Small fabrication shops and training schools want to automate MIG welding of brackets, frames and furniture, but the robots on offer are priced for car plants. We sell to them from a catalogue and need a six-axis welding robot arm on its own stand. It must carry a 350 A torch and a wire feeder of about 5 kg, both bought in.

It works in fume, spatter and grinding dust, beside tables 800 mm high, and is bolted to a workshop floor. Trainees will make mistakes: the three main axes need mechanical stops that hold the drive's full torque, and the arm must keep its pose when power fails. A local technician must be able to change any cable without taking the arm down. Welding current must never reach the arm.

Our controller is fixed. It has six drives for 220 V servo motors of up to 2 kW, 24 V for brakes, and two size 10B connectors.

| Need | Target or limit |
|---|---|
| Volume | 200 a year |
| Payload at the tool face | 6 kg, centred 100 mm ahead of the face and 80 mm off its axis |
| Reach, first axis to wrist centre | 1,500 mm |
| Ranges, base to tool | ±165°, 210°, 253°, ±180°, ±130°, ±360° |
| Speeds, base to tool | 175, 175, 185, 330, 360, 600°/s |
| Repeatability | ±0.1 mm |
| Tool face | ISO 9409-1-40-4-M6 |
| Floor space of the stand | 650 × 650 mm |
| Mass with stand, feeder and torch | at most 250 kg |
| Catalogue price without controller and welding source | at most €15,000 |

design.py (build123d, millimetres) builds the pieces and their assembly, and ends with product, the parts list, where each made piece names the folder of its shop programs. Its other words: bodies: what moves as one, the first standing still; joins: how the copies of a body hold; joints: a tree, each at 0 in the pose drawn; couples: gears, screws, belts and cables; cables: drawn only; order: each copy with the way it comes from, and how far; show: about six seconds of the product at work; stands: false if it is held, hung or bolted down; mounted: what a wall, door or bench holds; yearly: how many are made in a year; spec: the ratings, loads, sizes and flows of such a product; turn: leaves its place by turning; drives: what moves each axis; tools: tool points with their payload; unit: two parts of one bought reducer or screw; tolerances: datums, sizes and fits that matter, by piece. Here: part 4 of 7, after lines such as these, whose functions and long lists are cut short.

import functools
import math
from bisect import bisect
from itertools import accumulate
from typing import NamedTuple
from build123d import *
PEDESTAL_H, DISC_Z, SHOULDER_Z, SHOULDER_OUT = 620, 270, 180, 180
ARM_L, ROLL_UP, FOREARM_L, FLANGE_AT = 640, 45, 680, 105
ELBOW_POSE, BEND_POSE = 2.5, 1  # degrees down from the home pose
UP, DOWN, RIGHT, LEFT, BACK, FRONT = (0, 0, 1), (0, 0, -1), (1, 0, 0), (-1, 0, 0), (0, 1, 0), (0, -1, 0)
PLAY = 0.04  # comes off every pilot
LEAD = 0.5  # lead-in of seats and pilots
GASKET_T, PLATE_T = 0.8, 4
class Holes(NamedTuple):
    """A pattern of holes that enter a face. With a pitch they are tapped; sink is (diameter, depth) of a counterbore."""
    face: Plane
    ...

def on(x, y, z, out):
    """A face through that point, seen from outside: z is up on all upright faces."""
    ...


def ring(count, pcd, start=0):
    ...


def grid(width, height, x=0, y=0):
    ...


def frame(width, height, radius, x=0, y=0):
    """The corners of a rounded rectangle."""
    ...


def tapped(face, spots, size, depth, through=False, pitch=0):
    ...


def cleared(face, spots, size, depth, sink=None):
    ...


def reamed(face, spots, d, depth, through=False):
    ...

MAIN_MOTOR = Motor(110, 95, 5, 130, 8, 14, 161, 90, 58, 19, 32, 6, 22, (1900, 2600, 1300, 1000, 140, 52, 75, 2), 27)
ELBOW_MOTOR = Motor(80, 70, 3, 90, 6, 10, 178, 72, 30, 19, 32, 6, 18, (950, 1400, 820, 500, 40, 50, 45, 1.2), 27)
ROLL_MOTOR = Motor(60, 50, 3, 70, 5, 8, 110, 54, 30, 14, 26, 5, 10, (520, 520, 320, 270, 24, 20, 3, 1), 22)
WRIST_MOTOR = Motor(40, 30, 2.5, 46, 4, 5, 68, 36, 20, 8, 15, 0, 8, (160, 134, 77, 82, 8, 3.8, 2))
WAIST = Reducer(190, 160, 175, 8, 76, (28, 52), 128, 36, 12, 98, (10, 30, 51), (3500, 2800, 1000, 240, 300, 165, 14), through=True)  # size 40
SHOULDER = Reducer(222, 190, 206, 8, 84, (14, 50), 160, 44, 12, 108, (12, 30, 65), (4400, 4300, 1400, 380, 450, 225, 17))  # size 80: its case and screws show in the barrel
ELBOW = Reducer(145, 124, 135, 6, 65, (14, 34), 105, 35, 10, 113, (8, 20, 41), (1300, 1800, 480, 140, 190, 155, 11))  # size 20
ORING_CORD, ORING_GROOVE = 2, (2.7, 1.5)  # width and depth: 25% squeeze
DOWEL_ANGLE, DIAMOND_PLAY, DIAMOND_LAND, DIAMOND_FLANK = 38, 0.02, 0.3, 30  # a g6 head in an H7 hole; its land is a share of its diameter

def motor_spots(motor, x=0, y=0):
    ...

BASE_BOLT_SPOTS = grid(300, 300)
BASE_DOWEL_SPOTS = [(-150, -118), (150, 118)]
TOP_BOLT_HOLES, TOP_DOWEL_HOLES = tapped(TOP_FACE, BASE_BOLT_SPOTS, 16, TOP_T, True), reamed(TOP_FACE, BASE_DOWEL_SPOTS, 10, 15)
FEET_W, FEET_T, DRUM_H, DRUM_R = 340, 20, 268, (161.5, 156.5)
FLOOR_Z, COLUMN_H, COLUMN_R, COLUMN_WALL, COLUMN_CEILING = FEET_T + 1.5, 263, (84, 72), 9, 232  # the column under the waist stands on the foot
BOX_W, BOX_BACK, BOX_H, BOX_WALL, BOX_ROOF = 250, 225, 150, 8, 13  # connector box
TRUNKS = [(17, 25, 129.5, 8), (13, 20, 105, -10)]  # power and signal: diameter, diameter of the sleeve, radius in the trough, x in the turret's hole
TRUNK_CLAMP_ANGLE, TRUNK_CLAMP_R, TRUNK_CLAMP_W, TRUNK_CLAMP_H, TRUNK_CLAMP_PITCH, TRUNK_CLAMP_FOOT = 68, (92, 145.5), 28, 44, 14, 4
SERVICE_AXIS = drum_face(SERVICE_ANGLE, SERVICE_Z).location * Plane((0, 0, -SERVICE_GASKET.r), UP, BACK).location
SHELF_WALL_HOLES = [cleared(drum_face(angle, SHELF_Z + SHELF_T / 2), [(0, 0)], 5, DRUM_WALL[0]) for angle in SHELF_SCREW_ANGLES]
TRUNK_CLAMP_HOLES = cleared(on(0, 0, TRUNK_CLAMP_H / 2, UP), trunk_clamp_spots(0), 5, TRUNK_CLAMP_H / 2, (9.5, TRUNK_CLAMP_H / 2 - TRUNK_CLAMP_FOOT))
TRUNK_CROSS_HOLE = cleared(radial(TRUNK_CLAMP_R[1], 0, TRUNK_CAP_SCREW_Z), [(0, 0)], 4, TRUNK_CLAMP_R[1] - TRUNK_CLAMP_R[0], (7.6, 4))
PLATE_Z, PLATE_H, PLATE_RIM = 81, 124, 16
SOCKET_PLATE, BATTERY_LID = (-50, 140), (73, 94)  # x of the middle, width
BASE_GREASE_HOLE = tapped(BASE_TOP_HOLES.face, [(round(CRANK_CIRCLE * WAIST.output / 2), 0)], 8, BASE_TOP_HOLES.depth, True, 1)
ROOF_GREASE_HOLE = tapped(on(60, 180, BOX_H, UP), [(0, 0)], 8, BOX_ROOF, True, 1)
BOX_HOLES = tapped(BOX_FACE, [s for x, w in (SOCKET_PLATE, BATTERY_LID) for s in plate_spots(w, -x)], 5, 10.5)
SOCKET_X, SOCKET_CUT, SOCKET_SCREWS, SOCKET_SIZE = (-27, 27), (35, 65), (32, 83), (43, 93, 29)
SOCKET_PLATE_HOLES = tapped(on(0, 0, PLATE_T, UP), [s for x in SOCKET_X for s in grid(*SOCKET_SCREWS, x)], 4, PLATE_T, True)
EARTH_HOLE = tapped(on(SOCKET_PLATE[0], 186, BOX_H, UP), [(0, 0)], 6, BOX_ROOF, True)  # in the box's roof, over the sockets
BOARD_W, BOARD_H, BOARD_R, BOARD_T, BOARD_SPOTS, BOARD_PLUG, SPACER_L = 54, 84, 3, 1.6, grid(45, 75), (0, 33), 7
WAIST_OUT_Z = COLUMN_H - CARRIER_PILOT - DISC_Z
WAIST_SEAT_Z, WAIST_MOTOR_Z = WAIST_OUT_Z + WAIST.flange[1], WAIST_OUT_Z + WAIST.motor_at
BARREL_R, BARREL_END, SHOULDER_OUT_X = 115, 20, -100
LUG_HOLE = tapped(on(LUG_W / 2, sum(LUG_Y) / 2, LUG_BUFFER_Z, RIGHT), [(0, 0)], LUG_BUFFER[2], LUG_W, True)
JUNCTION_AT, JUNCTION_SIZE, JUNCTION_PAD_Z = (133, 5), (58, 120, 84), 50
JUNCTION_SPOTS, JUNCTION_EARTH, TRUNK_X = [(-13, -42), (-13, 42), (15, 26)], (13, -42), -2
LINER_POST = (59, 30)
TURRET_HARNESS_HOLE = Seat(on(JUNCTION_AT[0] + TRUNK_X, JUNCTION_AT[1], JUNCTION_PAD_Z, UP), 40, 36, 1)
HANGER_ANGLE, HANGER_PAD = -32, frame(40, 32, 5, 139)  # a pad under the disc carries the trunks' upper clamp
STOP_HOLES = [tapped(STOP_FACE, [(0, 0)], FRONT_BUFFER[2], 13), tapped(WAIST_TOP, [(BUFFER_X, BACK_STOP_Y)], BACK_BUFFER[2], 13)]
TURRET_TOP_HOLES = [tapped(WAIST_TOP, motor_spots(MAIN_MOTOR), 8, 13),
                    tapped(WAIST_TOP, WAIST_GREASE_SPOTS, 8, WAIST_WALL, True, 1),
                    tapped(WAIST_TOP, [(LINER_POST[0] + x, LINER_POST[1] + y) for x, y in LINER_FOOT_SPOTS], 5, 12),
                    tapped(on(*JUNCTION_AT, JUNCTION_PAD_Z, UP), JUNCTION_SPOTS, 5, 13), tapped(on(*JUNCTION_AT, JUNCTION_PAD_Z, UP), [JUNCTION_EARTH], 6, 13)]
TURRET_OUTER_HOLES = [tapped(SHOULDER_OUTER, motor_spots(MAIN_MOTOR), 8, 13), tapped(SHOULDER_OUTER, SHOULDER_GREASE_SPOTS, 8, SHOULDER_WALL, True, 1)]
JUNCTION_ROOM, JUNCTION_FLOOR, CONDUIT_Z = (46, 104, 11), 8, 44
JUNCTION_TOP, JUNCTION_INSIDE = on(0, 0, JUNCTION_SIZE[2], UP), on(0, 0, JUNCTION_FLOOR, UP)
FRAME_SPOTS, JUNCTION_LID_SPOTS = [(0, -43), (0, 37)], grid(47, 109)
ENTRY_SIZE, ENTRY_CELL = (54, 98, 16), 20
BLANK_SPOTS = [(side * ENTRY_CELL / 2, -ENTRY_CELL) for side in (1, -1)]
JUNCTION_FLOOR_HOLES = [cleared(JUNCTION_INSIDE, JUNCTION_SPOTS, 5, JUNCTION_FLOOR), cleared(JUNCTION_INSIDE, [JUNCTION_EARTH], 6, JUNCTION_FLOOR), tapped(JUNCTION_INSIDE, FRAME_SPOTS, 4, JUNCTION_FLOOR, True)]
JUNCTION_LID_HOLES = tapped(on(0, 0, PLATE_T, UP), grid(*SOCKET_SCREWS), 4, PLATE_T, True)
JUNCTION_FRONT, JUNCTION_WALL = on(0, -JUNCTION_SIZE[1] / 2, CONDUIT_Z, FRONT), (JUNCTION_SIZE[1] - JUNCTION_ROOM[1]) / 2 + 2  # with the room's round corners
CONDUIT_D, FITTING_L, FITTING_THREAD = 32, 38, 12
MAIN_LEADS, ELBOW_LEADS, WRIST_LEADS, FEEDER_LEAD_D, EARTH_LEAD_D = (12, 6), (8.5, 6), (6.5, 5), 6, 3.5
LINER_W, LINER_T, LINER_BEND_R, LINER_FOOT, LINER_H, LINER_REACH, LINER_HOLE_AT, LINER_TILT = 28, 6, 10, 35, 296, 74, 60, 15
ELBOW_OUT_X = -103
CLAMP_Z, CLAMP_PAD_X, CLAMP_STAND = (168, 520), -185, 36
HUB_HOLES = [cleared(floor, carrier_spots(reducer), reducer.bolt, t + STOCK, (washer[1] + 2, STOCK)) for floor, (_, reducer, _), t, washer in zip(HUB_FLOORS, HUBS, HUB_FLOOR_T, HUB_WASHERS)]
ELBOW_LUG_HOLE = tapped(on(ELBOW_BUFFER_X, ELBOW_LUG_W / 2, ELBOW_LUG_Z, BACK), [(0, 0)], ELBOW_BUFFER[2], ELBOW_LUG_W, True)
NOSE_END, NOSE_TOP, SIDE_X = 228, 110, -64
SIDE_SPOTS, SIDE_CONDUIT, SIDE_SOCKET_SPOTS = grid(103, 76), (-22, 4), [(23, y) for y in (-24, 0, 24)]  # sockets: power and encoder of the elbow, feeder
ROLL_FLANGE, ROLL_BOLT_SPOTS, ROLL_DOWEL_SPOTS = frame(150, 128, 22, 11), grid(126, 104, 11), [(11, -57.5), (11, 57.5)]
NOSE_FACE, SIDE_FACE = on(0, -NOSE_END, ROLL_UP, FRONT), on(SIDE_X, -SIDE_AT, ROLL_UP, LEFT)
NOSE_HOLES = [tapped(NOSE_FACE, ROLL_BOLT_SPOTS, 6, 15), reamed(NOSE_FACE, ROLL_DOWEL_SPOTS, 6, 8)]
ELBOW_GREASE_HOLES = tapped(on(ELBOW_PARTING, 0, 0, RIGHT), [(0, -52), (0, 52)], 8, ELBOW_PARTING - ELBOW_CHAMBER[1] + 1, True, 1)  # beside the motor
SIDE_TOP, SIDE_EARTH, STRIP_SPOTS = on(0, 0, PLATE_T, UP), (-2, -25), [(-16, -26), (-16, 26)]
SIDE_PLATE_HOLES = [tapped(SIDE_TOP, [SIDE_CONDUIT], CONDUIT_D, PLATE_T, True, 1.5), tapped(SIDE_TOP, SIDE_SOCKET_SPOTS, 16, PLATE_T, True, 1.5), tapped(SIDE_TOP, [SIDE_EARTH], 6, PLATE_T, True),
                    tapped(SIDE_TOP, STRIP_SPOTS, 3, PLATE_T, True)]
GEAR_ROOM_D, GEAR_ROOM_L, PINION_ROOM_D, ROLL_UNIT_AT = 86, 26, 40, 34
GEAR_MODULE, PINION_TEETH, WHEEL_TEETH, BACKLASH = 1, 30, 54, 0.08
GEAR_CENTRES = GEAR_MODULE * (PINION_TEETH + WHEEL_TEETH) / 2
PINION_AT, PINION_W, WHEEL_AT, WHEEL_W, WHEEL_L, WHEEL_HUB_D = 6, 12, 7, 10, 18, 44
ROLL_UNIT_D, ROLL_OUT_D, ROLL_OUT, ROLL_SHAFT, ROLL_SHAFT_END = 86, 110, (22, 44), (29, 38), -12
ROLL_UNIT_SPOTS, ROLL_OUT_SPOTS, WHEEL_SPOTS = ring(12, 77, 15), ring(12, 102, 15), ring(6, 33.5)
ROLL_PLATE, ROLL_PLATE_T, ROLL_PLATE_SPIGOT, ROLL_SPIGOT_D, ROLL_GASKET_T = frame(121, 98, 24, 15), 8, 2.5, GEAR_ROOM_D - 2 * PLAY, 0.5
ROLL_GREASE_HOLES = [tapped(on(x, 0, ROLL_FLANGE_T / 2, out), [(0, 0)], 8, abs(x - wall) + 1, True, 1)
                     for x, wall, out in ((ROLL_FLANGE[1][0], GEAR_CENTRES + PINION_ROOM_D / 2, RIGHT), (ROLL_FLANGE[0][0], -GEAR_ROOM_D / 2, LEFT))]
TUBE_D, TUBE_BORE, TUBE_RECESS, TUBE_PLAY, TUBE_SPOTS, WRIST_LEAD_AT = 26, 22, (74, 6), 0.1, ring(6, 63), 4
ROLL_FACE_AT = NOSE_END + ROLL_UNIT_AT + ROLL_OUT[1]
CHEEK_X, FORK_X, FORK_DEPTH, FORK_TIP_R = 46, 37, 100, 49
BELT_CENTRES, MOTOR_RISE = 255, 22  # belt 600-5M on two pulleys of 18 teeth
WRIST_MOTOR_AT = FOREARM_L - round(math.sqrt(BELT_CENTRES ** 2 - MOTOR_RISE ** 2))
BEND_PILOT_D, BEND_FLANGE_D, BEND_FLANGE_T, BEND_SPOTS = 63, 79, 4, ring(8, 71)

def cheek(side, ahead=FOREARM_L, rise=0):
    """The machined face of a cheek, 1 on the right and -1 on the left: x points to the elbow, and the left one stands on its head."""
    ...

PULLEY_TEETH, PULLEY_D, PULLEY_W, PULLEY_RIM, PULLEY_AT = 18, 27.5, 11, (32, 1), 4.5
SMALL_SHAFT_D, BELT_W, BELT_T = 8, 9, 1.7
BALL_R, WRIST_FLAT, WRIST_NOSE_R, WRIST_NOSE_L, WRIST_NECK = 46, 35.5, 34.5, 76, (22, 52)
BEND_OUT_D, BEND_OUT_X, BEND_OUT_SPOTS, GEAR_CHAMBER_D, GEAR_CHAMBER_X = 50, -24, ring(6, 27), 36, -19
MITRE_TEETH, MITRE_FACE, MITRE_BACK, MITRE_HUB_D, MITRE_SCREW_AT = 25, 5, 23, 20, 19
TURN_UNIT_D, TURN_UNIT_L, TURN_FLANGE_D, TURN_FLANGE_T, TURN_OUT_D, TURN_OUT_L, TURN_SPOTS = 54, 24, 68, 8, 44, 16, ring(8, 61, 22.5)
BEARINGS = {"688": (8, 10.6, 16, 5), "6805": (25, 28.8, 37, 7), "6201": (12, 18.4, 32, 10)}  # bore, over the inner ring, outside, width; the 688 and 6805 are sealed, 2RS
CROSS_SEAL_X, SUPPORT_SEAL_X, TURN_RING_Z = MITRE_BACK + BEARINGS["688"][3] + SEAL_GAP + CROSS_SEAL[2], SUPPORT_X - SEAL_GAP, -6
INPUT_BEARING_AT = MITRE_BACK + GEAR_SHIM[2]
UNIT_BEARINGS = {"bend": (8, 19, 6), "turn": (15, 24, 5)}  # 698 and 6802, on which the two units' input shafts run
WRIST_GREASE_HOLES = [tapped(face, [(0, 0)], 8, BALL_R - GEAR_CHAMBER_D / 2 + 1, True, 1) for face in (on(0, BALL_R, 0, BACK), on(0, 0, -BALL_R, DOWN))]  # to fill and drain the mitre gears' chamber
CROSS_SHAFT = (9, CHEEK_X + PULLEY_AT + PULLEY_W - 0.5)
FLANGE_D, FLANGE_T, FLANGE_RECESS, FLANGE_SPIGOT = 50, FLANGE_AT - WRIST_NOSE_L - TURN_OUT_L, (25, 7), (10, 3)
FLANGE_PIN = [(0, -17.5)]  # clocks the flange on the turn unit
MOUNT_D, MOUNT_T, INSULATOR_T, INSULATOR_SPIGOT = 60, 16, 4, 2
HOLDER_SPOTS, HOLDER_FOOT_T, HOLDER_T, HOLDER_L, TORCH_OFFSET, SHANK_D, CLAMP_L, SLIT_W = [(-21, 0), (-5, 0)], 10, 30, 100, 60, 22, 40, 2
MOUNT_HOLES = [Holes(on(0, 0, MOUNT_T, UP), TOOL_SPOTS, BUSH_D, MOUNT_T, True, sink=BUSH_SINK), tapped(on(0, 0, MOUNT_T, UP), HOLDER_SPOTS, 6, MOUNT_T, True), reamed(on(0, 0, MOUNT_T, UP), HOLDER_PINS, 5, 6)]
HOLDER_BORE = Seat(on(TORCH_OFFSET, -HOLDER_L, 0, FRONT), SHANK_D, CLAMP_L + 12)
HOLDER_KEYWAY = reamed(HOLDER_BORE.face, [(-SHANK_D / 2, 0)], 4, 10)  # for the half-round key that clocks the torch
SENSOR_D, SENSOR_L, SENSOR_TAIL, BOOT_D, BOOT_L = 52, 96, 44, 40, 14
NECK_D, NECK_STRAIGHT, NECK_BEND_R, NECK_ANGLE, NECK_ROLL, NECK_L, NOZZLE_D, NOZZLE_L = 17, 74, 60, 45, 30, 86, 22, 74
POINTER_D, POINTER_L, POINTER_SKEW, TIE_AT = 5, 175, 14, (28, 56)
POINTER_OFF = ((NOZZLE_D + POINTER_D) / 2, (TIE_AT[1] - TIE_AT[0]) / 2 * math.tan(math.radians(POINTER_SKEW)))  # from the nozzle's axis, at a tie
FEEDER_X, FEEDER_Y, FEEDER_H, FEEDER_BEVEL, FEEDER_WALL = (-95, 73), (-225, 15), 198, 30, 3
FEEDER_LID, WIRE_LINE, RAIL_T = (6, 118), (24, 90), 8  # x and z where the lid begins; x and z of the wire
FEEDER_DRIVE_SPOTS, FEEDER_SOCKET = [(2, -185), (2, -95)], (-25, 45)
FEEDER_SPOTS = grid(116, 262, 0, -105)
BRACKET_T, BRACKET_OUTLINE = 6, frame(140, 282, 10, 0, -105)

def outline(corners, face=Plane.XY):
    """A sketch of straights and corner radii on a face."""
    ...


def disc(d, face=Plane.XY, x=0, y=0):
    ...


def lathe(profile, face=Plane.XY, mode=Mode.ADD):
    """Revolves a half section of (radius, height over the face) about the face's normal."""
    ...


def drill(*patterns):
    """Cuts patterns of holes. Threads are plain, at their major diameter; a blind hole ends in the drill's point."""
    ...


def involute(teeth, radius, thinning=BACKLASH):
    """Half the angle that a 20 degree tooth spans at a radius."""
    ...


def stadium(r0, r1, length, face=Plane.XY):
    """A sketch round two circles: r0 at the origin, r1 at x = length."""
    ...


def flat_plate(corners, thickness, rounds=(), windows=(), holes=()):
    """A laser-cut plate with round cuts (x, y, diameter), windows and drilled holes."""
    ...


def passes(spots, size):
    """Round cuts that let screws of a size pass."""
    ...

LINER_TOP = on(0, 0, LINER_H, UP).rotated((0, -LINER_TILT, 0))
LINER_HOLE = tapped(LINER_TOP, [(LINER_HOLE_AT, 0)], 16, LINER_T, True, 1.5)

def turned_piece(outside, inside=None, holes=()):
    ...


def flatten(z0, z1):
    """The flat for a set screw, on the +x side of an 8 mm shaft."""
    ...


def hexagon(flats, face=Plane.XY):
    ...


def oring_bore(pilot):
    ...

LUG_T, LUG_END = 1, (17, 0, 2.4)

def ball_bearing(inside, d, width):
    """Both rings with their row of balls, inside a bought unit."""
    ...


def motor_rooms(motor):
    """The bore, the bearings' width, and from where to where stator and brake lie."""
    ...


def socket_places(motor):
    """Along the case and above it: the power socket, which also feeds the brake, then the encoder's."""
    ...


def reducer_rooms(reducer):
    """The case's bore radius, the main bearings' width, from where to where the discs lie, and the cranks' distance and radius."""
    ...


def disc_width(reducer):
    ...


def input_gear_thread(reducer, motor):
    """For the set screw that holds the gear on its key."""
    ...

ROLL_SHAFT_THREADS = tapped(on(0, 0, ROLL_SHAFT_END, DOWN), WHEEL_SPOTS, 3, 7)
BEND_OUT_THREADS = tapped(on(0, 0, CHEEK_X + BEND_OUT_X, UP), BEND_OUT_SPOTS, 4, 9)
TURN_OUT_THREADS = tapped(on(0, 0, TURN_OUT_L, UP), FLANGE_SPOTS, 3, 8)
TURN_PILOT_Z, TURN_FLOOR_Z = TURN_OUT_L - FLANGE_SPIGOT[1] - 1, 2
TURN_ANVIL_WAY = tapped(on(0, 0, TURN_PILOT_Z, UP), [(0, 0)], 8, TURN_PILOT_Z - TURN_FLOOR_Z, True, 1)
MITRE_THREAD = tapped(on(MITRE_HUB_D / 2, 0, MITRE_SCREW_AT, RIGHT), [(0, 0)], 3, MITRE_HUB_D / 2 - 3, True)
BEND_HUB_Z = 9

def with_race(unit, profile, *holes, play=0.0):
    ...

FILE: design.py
def make_roll_flexspline():
    r, shaft, (z0, z1) = ROLL_OUT_D / 2 - PLAY / 2, ROLL_SHAFT[1] / 2 + PLAY / 2, ROLL_OUT
    return with_race("roll", [(43.3, z0), (r - LEAD, z0), (r, z0 + LEAD), (r, z1 - LEAD), (r - LEAD, z1), (shaft, z1), (shaft, 37), (31.3, 37), (31.3, 7), (31.9, 7), (31.9, 37), (43.3, 37)],
                     cleared(on(0, 0, z1, UP), ROLL_OUT_SPOTS, 4, z1 - z0), play=PLAY)


def make_roll_wave_generator():
    inside, r = ROLL_SHAFT[0] / 2, ROLL_SHAFT[1] / 2 - PLAY / 4
    return turned_piece([(r, ROLL_OUT[1] - 1), (r, 17), (31.2, 17), (31.2, 8), (r, 8), (r, ROLL_SHAFT_END)], [(inside, ROLL_OUT[1] - 1), (inside, ROLL_SHAFT_END)], [ROLL_SHAFT_THREADS])


def make_bend_circular_spline():
    r, z, end = BEND_PILOT_D / 2 - PLAY / 2, -BEND_FLANGE_T, CHEEK_X - FORK_X
    seat, width = UNIT_BEARINGS["bend"][1] / 2, UNIT_BEARINGS["bend"][2]
    return with_race("bend", [(seat, z), (BEND_FLANGE_D / 2, z), (BEND_FLANGE_D / 2, 0), (r, 0), (r, end - LEAD), (r - LEAD, end), (25.3, end), (25.3, 3), (21, 3), (21, -2.2), (12, -2.2), (12, z + width), (seat, z + width)],
                     cleared(on(0, 0, 0, UP), BEND_SPOTS, 3, BEND_FLANGE_T))


def make_bend_flexspline():
    r, end = BEND_OUT_D / 2 - PLAY / 2, CHEEK_X + BEND_OUT_X
    seat, floor = UNIT_BEARINGS["bend"][1] / 2, BEND_HUB_Z + UNIT_BEARINGS["bend"][2]
    return with_race("bend", [(20.4, -1.8), (20.9, -1.8), (20.9, 3.2), (r, 3.2), (r, end - LEAD), (r - LEAD, end), (0, end), (0, floor + 1), (seat - 1.5, floor + 1), (seat - 1.5, floor), (seat, floor),
                              (seat, BEND_HUB_Z), (20.4, BEND_HUB_Z)], BEND_OUT_THREADS, play=PLAY)


def make_bend_wave_generator():
    end, width = -PULLEY_AT - PULLEY_W + 0.5, UNIT_BEARINGS["bend"][2]
    inner = width - BEND_FLANGE_T + 0.1
    with BuildPart() as generator:
        lathe([(0, end), (3.6, end), (3.99, end + 0.4), (3.99, inner), (5.3, inner), (5.3, 2.5), (12.5, 2.5), (12.5, -2), (20.3, -2), (20.3, 3), (17, 6), (5.3, 6),
               (5.3, BEND_HUB_Z - 0.1), (3.99, BEND_HUB_Z - 0.1), (3.99, BEND_HUB_Z + width), (0, BEND_HUB_Z + width)])
        flatten(end, -PULLEY_AT - 1.5)
    return generator.part


def make_unit_bearing(unit):
    inside, d, width = UNIT_BEARINGS[unit]
    return ball_bearing(inside + PLAY, d, width)


def make_turn_circular_spline():
    r, z, seat, width = TURN_UNIT_D / 2 - PLAY / 2, -TURN_UNIT_L, UNIT_BEARINGS["turn"][1] / 2, UNIT_BEARINGS["turn"][2]
    floor, (g0, g1) = oring_bore(TURN_UNIT_D) / 2, (TURN_RING_Z + side * ORING_GROOVE[0] / 2 for side in (-1, 1))
    return with_race("turn", [(seat, z), (r - LEAD, z), (r, z + LEAD), (r, g0), (floor, g0), (floor, g1), (r, g1), (r, 0), (TURN_FLANGE_D / 2, 0), (TURN_FLANGE_D / 2, TURN_FLANGE_T),
                              (22.3, TURN_FLANGE_T), (22.3, -1), (18.5, -1), (18.5, z + width), (seat, z + width)],
                     cleared(on(0, 0, TURN_FLANGE_T, UP), TURN_SPOTS, 3, TURN_FLANGE_T))


def make_turn_flexspline():
    r, pilot = TURN_OUT_D / 2, FLANGE_SPIGOT[0] / 2
    return with_race("turn", [(17.9, -18), (18.4, -18), (18.4, -0.5), (r, -0.5), (r, TURN_OUT_L), (pilot, TURN_OUT_L), (pilot, TURN_PILOT_Z), (0, TURN_PILOT_Z), (0, TURN_FLOOR_Z), (17.9, TURN_FLOOR_Z)],
                     TURN_OUT_THREADS, TURN_ANVIL_WAY, reamed(TURN_OUT_THREADS.face, FLANGE_PIN, 4, 6), play=PLAY)


def make_turn_wave_generator():
    end, gear = CROSS_SHAFT[0] - WRIST_NOSE_L, INPUT_BEARING_AT - WRIST_NOSE_L
    shoulder = gear + BEARINGS["6201"][3]
    with BuildPart() as generator:
        lathe([(0, end), (3.6, end), (3.99, end + 0.4), (3.99, gear), (6, gear), (6, shoulder), (7.5, shoulder), (7.5, -18), (17.8, -18), (17.8, -11), (0, -11)])
        flatten(end, gear - 1.5)
    return generator.part


def make_mitre_gear():
    """The apex of its cones is the origin, and a tooth lies on +x."""
    pitch_r, slant = GEAR_MODULE * MITRE_TEETH / 2, math.sqrt(0.5)
    cone, virtual = pitch_r / slant, MITRE_TEETH / slant
    small, root = 1 - MITRE_FACE / cone, 1.25 * GEAR_MODULE * slant
    flank = [(h, (cone + h) * involute(virtual, cone + h, 0.12)) for h in (-1.6, -0.7, 0, 0.5, 1)]
    points = [Vector(pitch_r + h * slant, side * half, pitch_r - h * slant) for side in (1, -1) for h, half in flank[::side]]
    tooth = Solid.make_loft([Wire.make_polygon([p * k for p in points]) for k in (0.995, small + 0.005)], ruled=True)
    with BuildPart() as gear:
        lathe([(4, (pitch_r + root) * small), ((pitch_r - root) * small, (pitch_r + root) * small), (pitch_r - root, pitch_r + root), (MITRE_HUB_D / 2, 2 * pitch_r - MITRE_HUB_D / 2),
               (MITRE_HUB_D / 2, MITRE_BACK - 0.5), (5.25, MITRE_BACK - 0.5), (5.25, MITRE_BACK), (4, MITRE_BACK)])
        with PolarLocations(0, MITRE_TEETH):
            add(tooth)
        drill(MITRE_THREAD)
    return gear.part


def make_belt():
    """Its teeth are left off."""
    length = math.hypot(FOREARM_L - WRIST_MOTOR_AT, MOTOR_RISE)
    with BuildPart() as belt:
        extrude(stadium(PULLEY_D / 2 + BELT_T, PULLEY_D / 2 + BELT_T, length), BELT_W)
        extrude(stadium(PULLEY_D / 2, PULLEY_D / 2, length), BELT_W, mode=Mode.SUBTRACT)
    return belt.part


# ---------------------------------------------------------------- harness fittings
SOCKET_BACK = 24
FRAME_Z, INSERT_SIZE, INSERT_Y = (22, 32), (19, 66), -3  # in the junction box: from and to what height the inserts lie; their width and length; y of their middle
MOTOR_PLUG, ARM_PLUG, ARM_PLUG_Y = (19, 18, 24), (19, 26, 24), -23
CONDUIT_BORE, FITTING_SEAT = 26, 14
CLAMP_FOOT_T, CLAMP_CAP_T, CLAMP_CAP_SPOTS = 12, 8, [(-21, 0), (21, 0)]
CLAMP_CAP_THREADS = tapped(on(0, 0, CLAMP_STAND, UP), CLAMP_CAP_SPOTS, 4, 9.2)
PANEL_SOCKET_Z = (-8, 10)
# Inside the side plate, the leads of roll, bend and turn plug into a strip of six sockets
STRIP_X, STRIP_Z, STRIP_SIZE, STRIP_POST_H, STRIP_PLUG = -28.5, (14, 24), (15, 62), 16.5, (12, 9, 8)
STRIP_WAYS = [(STRIP_X, y) for y in range(-25, 26, 10)]


def make_bulkhead_socket():
    width, length, height = SOCKET_SIZE
    with BuildPart() as socket:
        extrude(outline(frame(width, length, 4)), 4)
        extrude(outline(frame(width, length - 20, 4)), height)
        extrude(outline(frame(SOCKET_CUT[0] - 1, SOCKET_CUT[1] - 1, 2)), -SOCKET_BACK)
        extrude(outline([(-17, -32), (17, -32), (17, 26), (11, 32), (-17, 32)], Plane.XY.offset(height)), -8, mode=Mode.SUBTRACT)  # one corner keys the plug
        with Locations((0, 0, height - 8)), GridLocations(4.6, 7.5, 6, 7):
            Cylinder(0.8, 6, align=(Align.CENTER, Align.CENTER, Align.MIN))
        drill(cleared(on(0, 0, 4, UP), grid(*SOCKET_SCREWS), 4, 4))
    return socket.part


def make_junction_sockets():
    """The frame, on two posts, into which the trunks' inserts are clipped."""
    (z0, z1), (width, length) = FRAME_Z, INSERT_SIZE
    with BuildPart() as sockets:
        extrude(outline(frame(ENTRY_CELL + width + 4, length + 4, 2, 0, INSERT_Y), Plane.XY.offset(z0 - 4)), z1 - z0 + 4)
        for x, y in FRAME_SPOTS:
            extrude(disc(9, JUNCTION_INSIDE, x, y), z0 - JUNCTION_FLOOR)
            extrude(outline(frame(9, 6, 0, x, y - math.copysign(3, y)), Plane.XY.offset(z0)), -4)
        extrude(outline(frame(ENTRY_CELL + width, length, 0, 0, INSERT_Y)), z1, mode=Mode.SUBTRACT)
        drill(cleared(on(0, 0, z0, UP), FRAME_SPOTS, 4, z0 - JUNCTION_FLOOR))
    return sockets.part


def make_trunk_insert():
    """A trunk's end, with the sockets for three plugs. It passes the turret's hole end first."""
    return flat_plate(frame(*INSERT_SIZE, 1), FRAME_Z[1] - FRAME_Z[0])


def make_junction_plug(width, length, height):
    """One corner keys it."""
    with BuildPart() as plug:
        extrude(outline([(*corner, 2) for corner in grid(width, length)[:3]] + [(4 - width / 2, length / 2), (-width / 2, length / 2 - 4)]), height)
    return plug.part


def make_conduit_fitting():
    with BuildPart() as fitting:
        lathe([(CONDUIT_BORE / 2, -FITTING_THREAD), (16, -FITTING_THREAD), (16, 0), (19, 0), (19, 9), (23.5, 10), (23.5, FITTING_L - 6), (20, FITTING_L), (CONDUIT_D / 2 + 0.3, FITTING_L), (CONDUIT_D / 2 + 0.3, FITTING_SEAT),
               (CONDUIT_BORE / 2, FITTING_SEAT)])
        extrude(hexagon(41), 7)
        extrude(disc(CONDUIT_BORE), 7, mode=Mode.SUBTRACT)
    return fitting.part


def make_entry_frame_half():
    width, length, height = ENTRY_SIZE
    with BuildPart() as half:
        add(flat_plate(frame(width, length, 6), height, passes(JUNCTION_LID_HOLES.spots, 4), [frame(2 * ENTRY_CELL, 3 * ENTRY_CELL, 0)]))
        split(bisect_by=Plane.YZ)
    return half.part


def make_entry_insert(*bores):
    """It is slit to its bore and grips its lead; the slit is left off."""
    return flat_plate(frame(ENTRY_CELL, ENTRY_CELL, 0), ENTRY_SIZE[2], [(0, 0, d) for d in bores])


def make_panel_socket():
    (z0, z1), r = PANEL_SOCKET_Z, SIDE_PLATE_HOLES[1].d / 2
    with BuildPart() as socket:
        lathe([(0, z0), (r, z0), (r, 4), (r + 1.5, 4.5), (r + 1.5, z1 - LEAD), (r + 1, z1), (0, z1)])
        extrude(hexagon(19), 3)
    return socket.part


def make_socket_strip():
    """z runs from the side plate into the nose."""
    z0, z1 = STRIP_Z
    with BuildPart() as strip:
        extrude(outline(frame(*STRIP_SIZE, 1, STRIP_X), Plane.XY.offset(z0)), z1 - z0)
        for x, y in STRIP_SPOTS:
            extrude(disc(8, x=x, y=y), STRIP_POST_H)
            extrude(outline(frame(8, 8, 0, x - 4, y), Plane.XY.offset(z0)), STRIP_POST_H - z0)
        drill(cleared(on(0, 0, STRIP_POST_H, UP), STRIP_SPOTS, 3, STRIP_POST_H))
    return strip.part


def make_trunk_grommet():
    with BuildPart() as grommet:
        extrude(disc(TURRET_HARNESS_HOLE.d + 0.4), -14)
        for d, _, _, x in TRUNKS:
            extrude(disc(d, x=x), -14, mode=Mode.SUBTRACT)
    return grommet.part


def make_lead_grommet():
    """It holds the four wrist leads at the forearm's end of the roll tube, so that they twist along the tube."""
    with BuildPart() as grommet:
        with BuildSketch():
            Circle(TUBE_BORE / 2 + 0.2)
            for d, side in zip(WRIST_LEADS, (-1, 1)):
                with Locations((WRIST_LEAD_AT, side * WRIST_LEAD_AT), (-WRIST_LEAD_AT, -side * WRIST_LEAD_AT)):
                    Circle(d / 2, mode=Mode.SUBTRACT)
        extrude(amount=10)
    return grommet.part


def make_conduit_clamp(keep):
    """It parts on the conduit's axis: the foot is the bottom, and the cap the top."""
    across, top = on(0, 17, CLAMP_STAND, BACK), on(0, 0, CLAMP_STAND + 26, UP)
    with BuildPart() as clamp:
        extrude(outline(frame(26, 30, 4)), CLAMP_STAND - 16)
        lathe([(0, 0), (22, 0), (26, -5), (26, -29), (22, -34), (0, -34)], across)
        extrude(disc(CONDUIT_D + 1, across), -34, mode=Mode.SUBTRACT)
        split(bisect_by=CLAMP_CAP_THREADS.face, keep=keep)
        if keep == Keep.TOP:
            drill(cleared(top, CLAMP_CAP_SPOTS, 4, 26, (7.5, 26 - CLAMP_CAP_T)))
        else:
            drill(CLAMP_CAP_THREADS, cleared(CLAMP_CAP_THREADS.face, [(0, 0)], 6, CLAMP_STAND, (11, CLAMP_STAND - CLAMP_FOOT_T)))
    return clamp.part


LINER_COUPLING_L, LINER_BUSH_H, LINER_BUSH_L = 66, 6, 20


def make_liner_bush():
    """The wire is at welding voltage: this bush keeps it and its coupling off the earthed bracket."""
    with BuildPart() as bush:
        extrude(hexagon(22), LINER_BUSH_H)
        extrude(disc(LINER_HOLE.d), -LINER_BUSH_L)
        drill(Holes(on(0, 0, LINER_BUSH_H, UP), [(0, 0)], 4, LINER_BUSH_H + LINER_BUSH_L, True, sink=(10, 16)))
    return bush.part


def make_liner_coupling():
    with BuildPart() as coupling:
        lathe([(1.5, -14), (5, -14), (5, 0), (6, 14), (8.5, 16), (8, 34), (5.5, LINER_COUPLING_L), (1.5, LINER_COUPLING_L)])
        extrude(hexagon(19), 8)
        extrude(disc(3), 8, mode=Mode.SUBTRACT)
    return coupling.part


# ---------------------------------------------------------------- wire feeder (z from the top of its bracket
WIRE_Z, EURO_SOCKET_L, EURO_PLUG_L, ROLL_D = RAIL_T + WIRE_LINE[1], 22, 185, 37
FEEDER_DRIVE_THREADS = tapped(on(0, 0, RAIL_T + FEEDER_WALL, DOWN), [(x, -y) for x, y in FEEDER_DRIVE_SPOTS], 5, 12)
FEEDER_LID_THREADS = tapped(on(FEEDER_X[1] - FEEDER_WALL, 0, FEEDER_LID[1] - 8, RIGHT), [(FEEDER_Y[0] + 45, 0), (FEEDER_Y[1] - 45, 0)], 4, 8, True)
FEED_ROLL_SPOTS = [(y, WIRE_Z + side * (ROLL_D / 2 + 0.5)) for y in (-165, -115) for side in (1, -1)]


@functools.cache
def feeder_shell():
    (x0, x1), (y0, y1), top = FEEDER_X, FEEDER_Y, RAIL_T + FEEDER_H
    with BuildPart() as shell:
        for inset, mode in ((0, Mode.ADD), (FEEDER_WALL, Mode.SUBTRACT)):
            extrude(outline([(x0 + inset, RAIL_T + inset, 4), (x1 - inset, RAIL_T + inset, 4), (x1 - inset, top - FEEDER_BEVEL - inset / 2, 8), (x1 - FEEDER_BEVEL - inset / 2, top - inset, 8),
                             (x0 + FEEDER_BEVEL + inset / 2, top - inset, 8), (x0 + inset, top - FEEDER_BEVEL - inset / 2, 8)], on(0, y1 - inset, 0, FRONT)), y1 - y0 - 2 * inset, mode=mode)
    return shell.part


def lid_region():
    x, z = FEEDER_LID
    return Solid.extrude(outline([(x, z + 28), (FEEDER_X[1] - 16, z + 28), (FEEDER_X[1] - 10, z - 25), (120, z - 25), (120, 260), (x, 260)], on(0, 40, 0, FRONT)), Vector(0, -300, 0))


def make_feeder_housing():
    (x0, _), (y0, y1) = FEEDER_X, FEEDER_Y
    side = on(x0, (y0 + y1) / 2, RAIL_T, LEFT)
    with BuildPart() as housing:
        add(feeder_shell())
        add(lid_region(), mode=Mode.SUBTRACT)
        for x, _ in FEEDER_SPOTS[:2]:
            extrude(outline(frame(22, y1 - y0 + 42, 8, x, (y0 + y1) / 2)), RAIL_T)
        for z in (24, 39, 54, 128, 143, 158):
            for y in (-52, 52):
                extrude(outline(frame(96, 7, 3.5, y, z), side), -FEEDER_WALL, mode=Mode.SUBTRACT)
        extrude(outline(frame(200, 44, 5, 0, 91), side), -1, mode=Mode.SUBTRACT)
        # Euro central connector in front, the liner's inlet behind
        lathe([(2, -FEEDER_WALL), (31, -FEEDER_WALL), (31, 4), (30, 5), (19, 5), (19, 8), (16.5, 8), (16.5, EURO_SOCKET_L), (2, EURO_SOCKET_L)], on(WIRE_LINE[0], y0, WIRE_Z, FRONT))
        for x, z in ring(3, 53, 90):
            head = on(WIRE_LINE[0] + x, y0 - 5, WIRE_Z + z, FRONT)
            lathe([(0, 0), (3.2, 0), (3.2, 1.5), (2, 2.6), (0, 2.6)], head)
        lathe([(2, 0), (10, 0), (10, 6), (7, 8), (7, 20), (2, 20)], on(WIRE_LINE[0], y1, WIRE_Z, BACK))
        # sockets for the feeder's lead, the welding current and the gas
        for (x, z), r in ((FEEDER_SOCKET, 11), ((-30, 110), 15), ((-30, 155), 6)):
            lathe([(0, 0), (r, 0), (r, 13), (r - 1, 14), (0, 14)], on(x, y1, z, BACK))
        extrude(outline(frame(y1 - y0 - 60, 42, 4, (y0 + y1) / 2, -10), FEEDER_LID_THREADS.face), -8)
        extrude(disc(4, on(WIRE_LINE[0], y1, WIRE_Z, FRONT)), y1 - y0, mode=Mode.SUBTRACT)
        drill(cleared(on(0, 0, RAIL_T, UP), FEEDER_SPOTS, 6, RAIL_T), cleared(on(0, 0, RAIL_T + FEEDER_WALL, UP), FEEDER_DRIVE_SPOTS, 5, FEEDER_WALL), FEEDER_LID_THREADS)
    return housing.part


def make_feeder_lid():
    with BuildPart() as lid:
        add(feeder_shell())
        add(lid_region(), mode=Mode.INTERSECT)
        drill(cleared(FEEDER_LID_THREADS.face.offset(FEEDER_WALL), FEEDER_LID_THREADS.spots, 4, FEEDER_WALL))
    return lid.part


def make_feeder_drive():
    """The gear motor behind its feed plate."""
    plate = on(WIRE_LINE[0] - 7, -140, WIRE_Z, LEFT)
    with BuildPart() as drive:
        extrude(outline(frame(130, 2 * (WIRE_LINE[1] - FEEDER_WALL), 6), plate), 8)
        extrude(outline(frame(90, 80, 12), plate), 50)
        extrude(disc(62, on(-25, -110, WIRE_Z, BACK)), 105)
        extrude(outline(frame(30, 130, 3, FEEDER_DRIVE_SPOTS[0][0], -140), on(0, 0, RAIL_T + FEEDER_WALL, UP)), 16)
        for y, z in FEED_ROLL_SPOTS:
            lathe([(0, 0), (5, 0), (5, 13), (10, 13), (10, 20), (0, 20)], on(WIRE_LINE[0] - 7, y, z, RIGHT))
        drill(FEEDER_DRIVE_THREADS)
    return drive.part


def make_feed_roll():
    r = ROLL_D / 2
    return turned_piece([(r, 13), (r, 8), (r - 0.6, 7), (r, 6), (r, 0)], [(5, 13), (5, 0)])


def make_euro_plug():
    return turned_piece([(11.5, EURO_PLUG_L), (14, 120), (18, 50), (20, 34), (25, 30), (25, 0)], [(2, EURO_PLUG_L), (2, EURO_SOCKET_L - 8), (16.5, EURO_SOCKET_L - 8), (16.5, 0)])


# ---------------------------------------------------------------- torch (z ahead of the holder's clamp)
GAS_BORE, NECK_THREAD = 6, (20, 12)
NECK_FROM, SENSOR_SOCKET = SENSOR_L + BOOT_L, (0, -30, 68)
# The brass body carries current, gas and wire through the sensor; the neck's spigot is keyed in its head, and the nut draws the collar onto its seat
BODY_D, BODY_HEAD, BODY_TAIL, SLEEVE_T = 14, (26, 82), SENSOR_TAIL + 8, 1.5
NECK_SPIGOT, NECK_COLLAR, NECK_FLAT = (12, 10), (16, 3), 5
NECK_SEAT = -NECK_THREAD[1] - NECK_COLLAR[1]


def round_body(gap, z0, z1):
    """The torch body's outside, grown by a gap, from z0 to z1."""
    (d, z), r = BODY_HEAD, BODY_D / 2
    return [(r + gap, z0), (r + gap, z - gap), (d / 2 + gap, z - gap), (d / 2 + gap, z1)]


def neck_spigot(play, face):
    d = NECK_SPIGOT[0] - play
    return face * (disc(d) & outline(frame(d, d, 0, NECK_FLAT - play / 2 - d / 2)))


def make_collision_sensor():
    r, shank = SENSOR_D / 2, SHANK_D / 2 - PLAY / 2
    with BuildPart() as sensor:
        lathe([(r - 3, SENSOR_L), (r, SENSOR_L - 3), (r, 42), (r - 7, 28), (r - 7, 2), (r - 9, 0), (shank, 0), (shank, LEAD - SENSOR_TAIL), (shank - LEAD, -SENSOR_TAIL),
               *round_body(SLEEVE_T, -SENSOR_TAIL, SENSOR_L)])
        extrude(disc(HOLDER_KEYWAY.d - PLAY, Plane.XY, *HOLDER_KEYWAY.spots[0]), 1 - HOLDER_KEYWAY.depth)
        extrude(outline(frame(9, 14, 3, 0, SENSOR_SOCKET[1] + 3), Plane.XY.offset(SENSOR_SOCKET[2])), 14)
    return sensor.part


def make_sensor_sleeve():
    return turned_piece(round_body(SLEEVE_T, -SENSOR_TAIL, SENSOR_L)[::-1], round_body(0, -SENSOR_TAIL, SENSOR_L)[::-1])


def make_torch_body():
    seat, thread = NECK_FROM + NECK_SEAT, NECK_THREAD[0] / 2
    with BuildPart() as torch:
        lathe([(GAS_BORE / 2, -BODY_TAIL), *round_body(0, -BODY_TAIL, NECK_FROM), (thread, NECK_FROM), (thread, seat), (GAS_BORE / 2, seat)])
        extrude(neck_spigot(0, Plane.XY.offset(seat)), -NECK_SPIGOT[1] - 0.5, mode=Mode.SUBTRACT)
    return torch.part


def make_sensor_boot():
    """It is stretched over the torch body's head."""
    r, head = BOOT_D / 2, BODY_HEAD[0] / 2 - 0.8
    return turned_piece([(r - 5, NECK_FROM), (r, NECK_FROM - 4), (r - 2, NECK_FROM - 8), (r, SENSOR_L)], [(head, NECK_FROM), (head, SENSOR_L)])


def make_neck_nut():
    (thread, length), inside = NECK_THREAD, (NECK_SPIGOT[0] + PLAY) / 2
    with BuildPart() as nut:
        lathe([(inside, -length), (thread / 2, -length), (thread / 2, 1), (11.5, 1), (11.5, 18), (NECK_D / 2, 18), (NECK_D / 2, -0.5), (inside, -0.5)])
        extrude(hexagon(24, Plane.XY.offset(1)), 10)
        extrude(disc(NECK_D), 11, mode=Mode.SUBTRACT)
    return nut.part


BEND_END = Pos(NECK_BEND_R, 0, NECK_STRAIGHT) * Rot(0, NECK_ANGLE, 0) * Pos(-NECK_BEND_R, 0, 0)


def make_torch_neck():
    with BuildPart() as neck:
        with BuildSketch() as wall:
            Circle(NECK_D / 2)
            Circle(GAS_BORE / 2, mode=Mode.SUBTRACT)
        extrude(amount=NECK_STRAIGHT)
        revolve(Pos(0, 0, NECK_STRAIGHT) * wall.sketch, Axis((NECK_BEND_R, 0, NECK_STRAIGHT), BACK), NECK_ANGLE)
        extrude(BEND_END * wall.sketch, NECK_L)
        extrude(disc(NECK_SPIGOT[0]), NECK_SEAT)
        extrude(disc(NECK_COLLAR[0], Plane.XY.offset(NECK_SEAT)), NECK_COLLAR[1])
        extrude(neck_spigot(PLAY, Plane.XY.offset(NECK_SEAT)), -NECK_SPIGOT[1])
        extrude(disc(GAS_BORE), NECK_SEAT - NECK_SPIGOT[1], mode=Mode.SUBTRACT)
    return neck.part


def make_gas_nozzle():
    r = NOZZLE_D / 2
    return turned_piece([(r - 2, NOZZLE_L), (r, NOZZLE_L - 12), (r, 2), (r - 1.5, 0)], [(r - 3.5, NOZZLE_L), (r - 2, NOZZLE_L - 12), (r - 2, 16), (7, 16), (7, 0)])


def make_gas_diffuser():
    with BuildPart() as diffuser:
        lathe([(GAS_BORE / 2, 0), (7, 0), (7, 20), (5.5, 22), (5.5, 44), (GAS_BORE / 2, 44)])
        extrude(disc(3, on(0, 0, 28, RIGHT)), 8, both=True, mode=Mode.SUBTRACT)
    return diffuser.part


def make_contact_tip():
    return turned_piece([(2.5, NOZZLE_L - 2), (4, NOZZLE_L - 8), (4, 44), (GAS_BORE / 2, 44), (GAS_BORE / 2, 36)], [(0.7, NOZZLE_L - 2), (0.7, 36)])


def make_pointer():
    """The scriber with which the tool point is taught."""
    return turned_piece([(0.4, POINTER_L), (POINTER_D / 2, POINTER_L - 40), (POINTER_D / 2, 0)])


def make_pointer_tie():
    r, rod, reach = NOZZLE_D / 2, POINTER_D / 2 + 0.65, math.hypot(*POINTER_OFF)
    with BuildPart() as tie:
        extrude(stadium(r + 1, rod + 1, reach), 2.4, both=True)
        extrude(stadium(r, rod, reach), 2.4, both=True, mode=Mode.SUBTRACT)
    return tie.part


# ---------------------------------------------------------------- where things stand
def at(x, y, z, out):
    return on(x, y, z, out).location


OVER = Rot(180, 0, 0)
BASE = Pos(0, 0, PEDESTAL_H)
TURRET = BASE * Pos(0, 0, DISC_Z)
ARM = TURRET * Pos(0, -SHOULDER_OUT, SHOULDER_Z)
HOUSING = ARM * Pos(0, 0, ARM_L) * Rot(ELBOW_POSE, 0, 0)
FOREARM = HOUSING * Pos(0, 0, ROLL_UP)

WRIST = FOREARM * Pos(0, -FOREARM_L, 0) * Rot(BEND_POSE, 0, 0)
QUARTERS = [Rot(0, 0, 90 * k) for k in range(4)]

SOCKETS = BASE * at(SOCKET_PLATE[0], BOX_BACK + GASKET_T, PLATE_Z, BACK)
BATTERY = BASE * at(BATTERY_LID[0], BOX_BACK + GASKET_T, PLATE_Z, BACK)
UNDER = Pos(0, 0, -GASKET_T)  # a plate's gasket
BOARD = BATTERY * Pos(0, 0, -SPACER_L) * OVER
JUNCTION = TURRET * Pos(*JUNCTION_AT, JUNCTION_PAD_Z)
JUNCTION_CAP = JUNCTION * Pos(0, 0, JUNCTION_SIZE[2] + GASKET_T)
JUNCTION_PLUGS = [JUNCTION * Pos(x, ARM_PLUG_Y, FRAME_Z[1]) for x, _ in BLANK_SPOTS]
ENTRY, CONDUIT_END = JUNCTION_CAP * Pos(0, 0, PLATE_T), JUNCTION * JUNCTION_FRONT.offset(GASKET_T).location
SERVICE = BASE * SERVICE_AXIS
LINER = TURRET * Pos(*LINER_POST, WAIST_MOTOR_Z)
LINER_BUSH = LINER * LINER_TOP.location * Pos(LINER_HOLE_AT, 0, 0)
LINER_COUPLING = LINER_BUSH * Pos(0, 0, LINER_BUSH_H)
BASE_LUG = BASE * EARTH_HOLE.face.location * Pos(0, 0, -EARTH_HOLE.depth) * Rot(0, 0, -90) * OVER
TURRET_LUG = JUNCTION * Pos(*JUNCTION_EARTH, JUNCTION_FLOOR) * Rot(0, 0, 90)
TRUNK_CLAMPS = [BASE * Pos(0, 0, FLOOR_Z) * Rot(0, 0, TRUNK_CLAMP_ANGLE), TURRET * Rot(0, 0, HANGER_ANGLE) * OVER]
TUBE_FITTINGS = [BASE * holes.face.location * Pos(*holes.spots[0], -holes.depth) * OVER for holes in (BASE_GREASE_HOLE, ROOF_GREASE_HOLE)]
SHOULDER_BUFFERS = [TURRET * holes.face.location * Pos(*holes.spots[0]) for holes in STOP_HOLES]
LUG_BUFFERS, ELBOW_BUFFERS = ([place * hole.face.location * end for end in (Location(), Pos(0, 0, -hole.depth) * OVER)] for place, hole in ((TURRET, LUG_HOLE), (ARM, ELBOW_LUG_HOLE)))
CLAMPS = [ARM * at(CLAMP_PAD_X, 0, z, LEFT) for z in CLAMP_Z]

WAIST_UNIT = TURRET * Pos(0, 0, WAIST_OUT_Z)
SHOULDER_UNIT = ARM * at(SHOULDER_OUT_X, 0, 0, RIGHT)
ELBOW_UNIT, ELBOW_CARRIER = HOUSING * at(ELBOW_OUT_X, 0, 0, RIGHT), ARM * at(ELBOW_OUT_X, 0, ARM_L, RIGHT)
WAIST_INPUT, SHOULDER_INPUT, ELBOW_INPUT = WAIST_UNIT * Rot(0, 0, 90), SHOULDER_UNIT, ELBOW_UNIT * Rot(0, 0, -90)
WAIST_DRIVE, SHOULDER_DRIVE, ELBOW_DRIVE = (place * Pos(0, 0, reducer.motor_at) * OVER for place, reducer in ((WAIST_INPUT, WAIST), (SHOULDER_INPUT, SHOULDER), (ELBOW_INPUT, ELBOW)))

NOSE, SIDE = HOUSING * NOSE_FACE.location, HOUSING * SIDE_FACE.offset(GASKET_T).location
ROLL_COVER = NOSE * Pos(0, 0, -ROLL_GASKET_T)
ELBOW_LUG, STRIP = SIDE * Pos(*SIDE_EARTH) * Rot(0, 0, 90) * OVER, SIDE * OVER
ROLL_DRIVE = ROLL_COVER * Pos(GEAR_CENTRES, 0, -ROLL_PLATE_T) * Rot(0, 0, 90)
PINION = ROLL_DRIVE * Pos(0, 0, ROLL_PLATE_T + ROLL_GASKET_T + PINION_AT)
ROLL_UNIT = NOSE * Pos(0, 0, ROLL_UNIT_AT)
WHEEL = NOSE * Pos(0, 0, WHEEL_AT)
ROLL_TUBE = FOREARM * at(0, -ROLL_FACE_AT - TUBE_PLAY, 0, BACK)
CHEEKS = [FOREARM * cheek(side).location for side in (-1, 1)]
WRIST_DRIVES = BEND_DRIVE, TURN_DRIVE = [FOREARM * cheek(side, WRIST_MOTOR_AT, MOTOR_RISE).location for side in (-1, 1)]
BEND_UNIT, BEND_OUTPUT = CHEEKS[0] * OVER, WRIST * at(-CHEEK_X, 0, 0, RIGHT)
CROSS, AHEAD = WRIST * at(0, 0, 0, RIGHT), WRIST * at(0, 0, 0, FRONT)
PULLEYS = [BEND_DRIVE * Pos(0, 0, PULLEY_AT), CHEEKS[0] * Pos(0, 0, PULLEY_AT + PULLEY_W) * OVER, TURN_DRIVE * Pos(0, 0, PULLEY_AT), CROSS * Pos(0, 0, CHEEK_X + PULLEY_AT + PULLEY_W) * OVER]
BELTS = [place * Pos(0, 0, PULLEY_AT + PULLEY_RIM[1]) * Rot(0, 0, math.degrees(math.atan2(MOTOR_RISE, FOREARM_L - WRIST_MOTOR_AT))) for place in CHEEKS]
TURN_UNIT = AHEAD * Pos(0, 0, WRIST_NOSE_L)
FLANGE = TURN_UNIT * Pos(0, 0, TURN_OUT_L)
MOUNT = FLANGE * Pos(0, 0, FLANGE_T + INSULATOR_T)
HOLDER = WRIST * Pos(0, -FLANGE_AT - INSULATOR_T - MOUNT_T, 0)
SENSOR = HOLDER * HOLDER_BORE.face.location
TORCH_BODY = SENSOR * Rot(0, 0, 90 - NECK_ROLL)
NECK_PLACE = TORCH_BODY * Pos(0, 0, NECK_FROM)
NOZZLE = NECK_PLACE * BEND_END * Pos(0, 0, NECK_L)
POINTER_SIDE, POINTER_BEHIND = Rot(0, 0, -155), 95
POINTER = NOZZLE * POINTER_SIDE * Pos(POINTER_OFF[0], 0, sum(TIE_AT) / 2) * Rot(POINTER_SKEW, 0, 0) * Pos(0, 0, -POINTER_BEHIND)
TIES = [NOZZLE * POINTER_SIDE * Pos(0, 0, z) * Rot(0, 0, side * math.degrees(math.atan2(POINTER_OFF[1], POINTER_OFF[0]))) for z, side in zip(TIE_AT, (1, -1))]
BRACKET = HOUSING * Pos(0, 0, NOSE_TOP)
FEEDER = BRACKET * Pos(0, 0, BRACKET_T)
EURO_PLUG = FEEDER * at(WIRE_LINE[0], FEEDER_Y[0] - 8, WIRE_Z, FRONT)
FITTINGS = [CONDUIT_END * Pos(0, 0, PLATE_T), SIDE * Pos(*SIDE_CONDUIT, PLATE_T)]


def on_spots(place, spots, z=0):
    return [place * Pos(x, y, z) for x, y in spots]


def in_holes(place, holes, lift=0):
    """A place at the mouth of each hole, lifted by what the screw clamps there."""
    return on_spots(place * holes.face.location, holes.spots, lift - (holes.sink[1] if holes.sink else 0))


def plug_places(place, motor, turns=(0, 0)):
    return [place * Plane((motor.side / 2 + height, 0, z), UP, RIGHT).location * Rot(0, 0, turn) for (z, height), turn in zip(socket_places(motor), turns)]


def bearing_places(place, motor):
    return [place * Pos(0, 0, -1 - motor_rooms(motor)[1]), place * Pos(0, 0, 1 - motor.body)]


def main_bearing_places(place, reducer):
    return [place * Pos(0, 0, 13), place * Pos(0, 0, reducer_rooms(reducer)[2][1])]


def disc_places(place, reducer):
    return [place * Pos(0, 0, reducer_rooms(reducer)[2][0] + 0.5 + k * (disc_width(reducer) + 1)) * Rot(0, 0, 180 * k) for k in (0, 1)]


def crank_places(place, reducer):
    return [place * Pos(side * reducer_rooms(reducer)[3], 0, 0) for side in (1, -1)]


def ring_in(place, room):
    """The middle of an O-ring in its groove or recess."""
    return place * room.face.location * Pos(0, 0, -room.depth / 2)


def dowel_places(place, holes):
    return in_holes(place, holes, -holes.depth)


def diamond_places(place, holes):
    """Their lands look along the circle on which they stand."""
    return [spot * Rot(0, 0, DOWEL_ANGLE) for spot in dowel_places(place, holes)]


BASE_DOWELS = on_spots(BASE, BASE_DOWEL_SPOTS, -TOP_DOWEL_HOLES.depth)
BASE_DOWEL_LINE = Rot(0, 0, Vector(RIGHT).get_angle(Vector(*BASE_DOWEL_SPOTS[1])))
# A round dowel places the roll case and the torch holder, and a diamond dowel, relieved toward the round one, clocks them
ROLL_DOWEL, ROLL_DOWELS = (6, 16), on_spots(NOSE, ROLL_DOWEL_SPOTS, -NOSE_HOLES[1].depth)
HOLDER_DOWEL, HOLDER_DOWELS = (5, 12), dowel_places(MOUNT, MOUNT_HOLES[2])
INPUT_SCREWS = [place * input_gear_thread(reducer, motor).face.location * Pos(0, 0, -0.5)
                for place, reducer, motor in ((WAIST_INPUT, WAIST, MAIN_MOTOR), (SHOULDER_INPUT, SHOULDER, MAIN_MOTOR), (ELBOW_INPUT, ELBOW, ELBOW_MOTOR))]
HUB_BOLTS = [in_holes(ARM, holes) for holes in HUB_HOLES]
WRIST_MOTOR_SPOTS = [place * Pos(x, y, -WRIST_MOTOR.flange) * OVER for place in WRIST_DRIVES for x, y in motor_spots(WRIST_MOTOR)]
SPRING_WASHER, M6_WASHER = (4.1, 7.6, 0.9), (6.4, 12, 1.6)  # DIN 127 pressed flat; ISO 7089
CONTACT_WASHER = (5.3, 9, 0.6)  # its teeth bite through the paint and earth the junction box and its lid; it is drawn flat
PLUGS = {"waist": plug_places(WAIST_DRIVE, MAIN_MOTOR, (-90, -90)), "shoulder": plug_places(SHOULDER_DRIVE, MAIN_MOTOR, (135, 180)), "elbow": plug_places(ELBOW_DRIVE, ELBOW_MOTOR),
         "roll": plug_places(ROLL_DRIVE, ROLL_MOTOR), "bend": plug_places(BEND_DRIVE, WRIST_MOTOR), "turn": plug_places(TURN_DRIVE, WRIST_MOTOR)}
PANEL_SOCKETS = in_holes(SIDE, SIDE_PLATE_HOLES[1])
PANEL_PLUGS = [place * Pos(0, 0, PANEL_SOCKET_Z[1]) * Rot(0, 0, turn) for place, turn in zip(PANEL_SOCKETS, (-55, -25, 40))]
STRIP_PLUGS = on_spots(STRIP, STRIP_WAYS, STRIP_Z[1])  # from the top down
# Inlet and outlet of waist, shoulder, elbow and roll
GREASE = [in_holes(BASE, ROOF_GREASE_HOLE) + in_holes(TURRET, TURRET_TOP_HOLES[1]), in_holes(TURRET, TURRET_OUTER_HOLES[1]), in_holes(HOUSING, ELBOW_GREASE_HOLES),
          [NOSE * holes.face.location for holes in ROLL_GREASE_HOLES]]
WRIST_PLUGS = [in_holes(WRIST, holes, -0.5)[0] for holes in WRIST_GREASE_HOLES]
JUNCTION_WASHERS = in_holes(JUNCTION, JUNCTION_FLOOR_HOLES[0]) + on_spots(JUNCTION_CAP, JUNCTION_LID_SPOTS, PLATE_T)

# ISO 4762 screws, of class 12.9 at the reducers and 8.8 elsewhere: size, length, and the place of each head's underside
SCREWS = {
    "Base bolt": (16, 40, on_spots(BASE, BASE_BOLT_SPOTS, FEET_T + 3)),
    "Socket screw": (4, 8, in_holes(SOCKETS, SOCKET_PLATE_HOLES, 4)),
    "Earth screw": (6, 25, [BASE_LUG * Pos(0, 0, LUG_T)]),
    "Turret earth screw": (6, 20, [TURRET_LUG * Pos(0, 0, LUG_T)]),
    "Elbow earth screw": (6, 12, in_holes(SIDE, SIDE_PLATE_HOLES[2])),
    "Board screw": (3, 12, on_spots(BOARD, BOARD_SPOTS, BOARD_T)),
    "Box screw": (5, 14, in_holes(BASE, BOX_HOLES, PLATE_T + GASKET_T)),
    "Trunk clamp screw": (5, 12, [spot for place in TRUNK_CLAMPS for spot in in_holes(place, TRUNK_CLAMP_HOLES)]),
    "Trunk cap screw": (4, 50, [spot for place in TRUNK_CLAMPS for spot in in_holes(place, TRUNK_CROSS_HOLE)]),
    "Shelf screw": (5, 20, [spot for holes in SHELF_WALL_HOLES for spot in in_holes(BASE, holes)]),
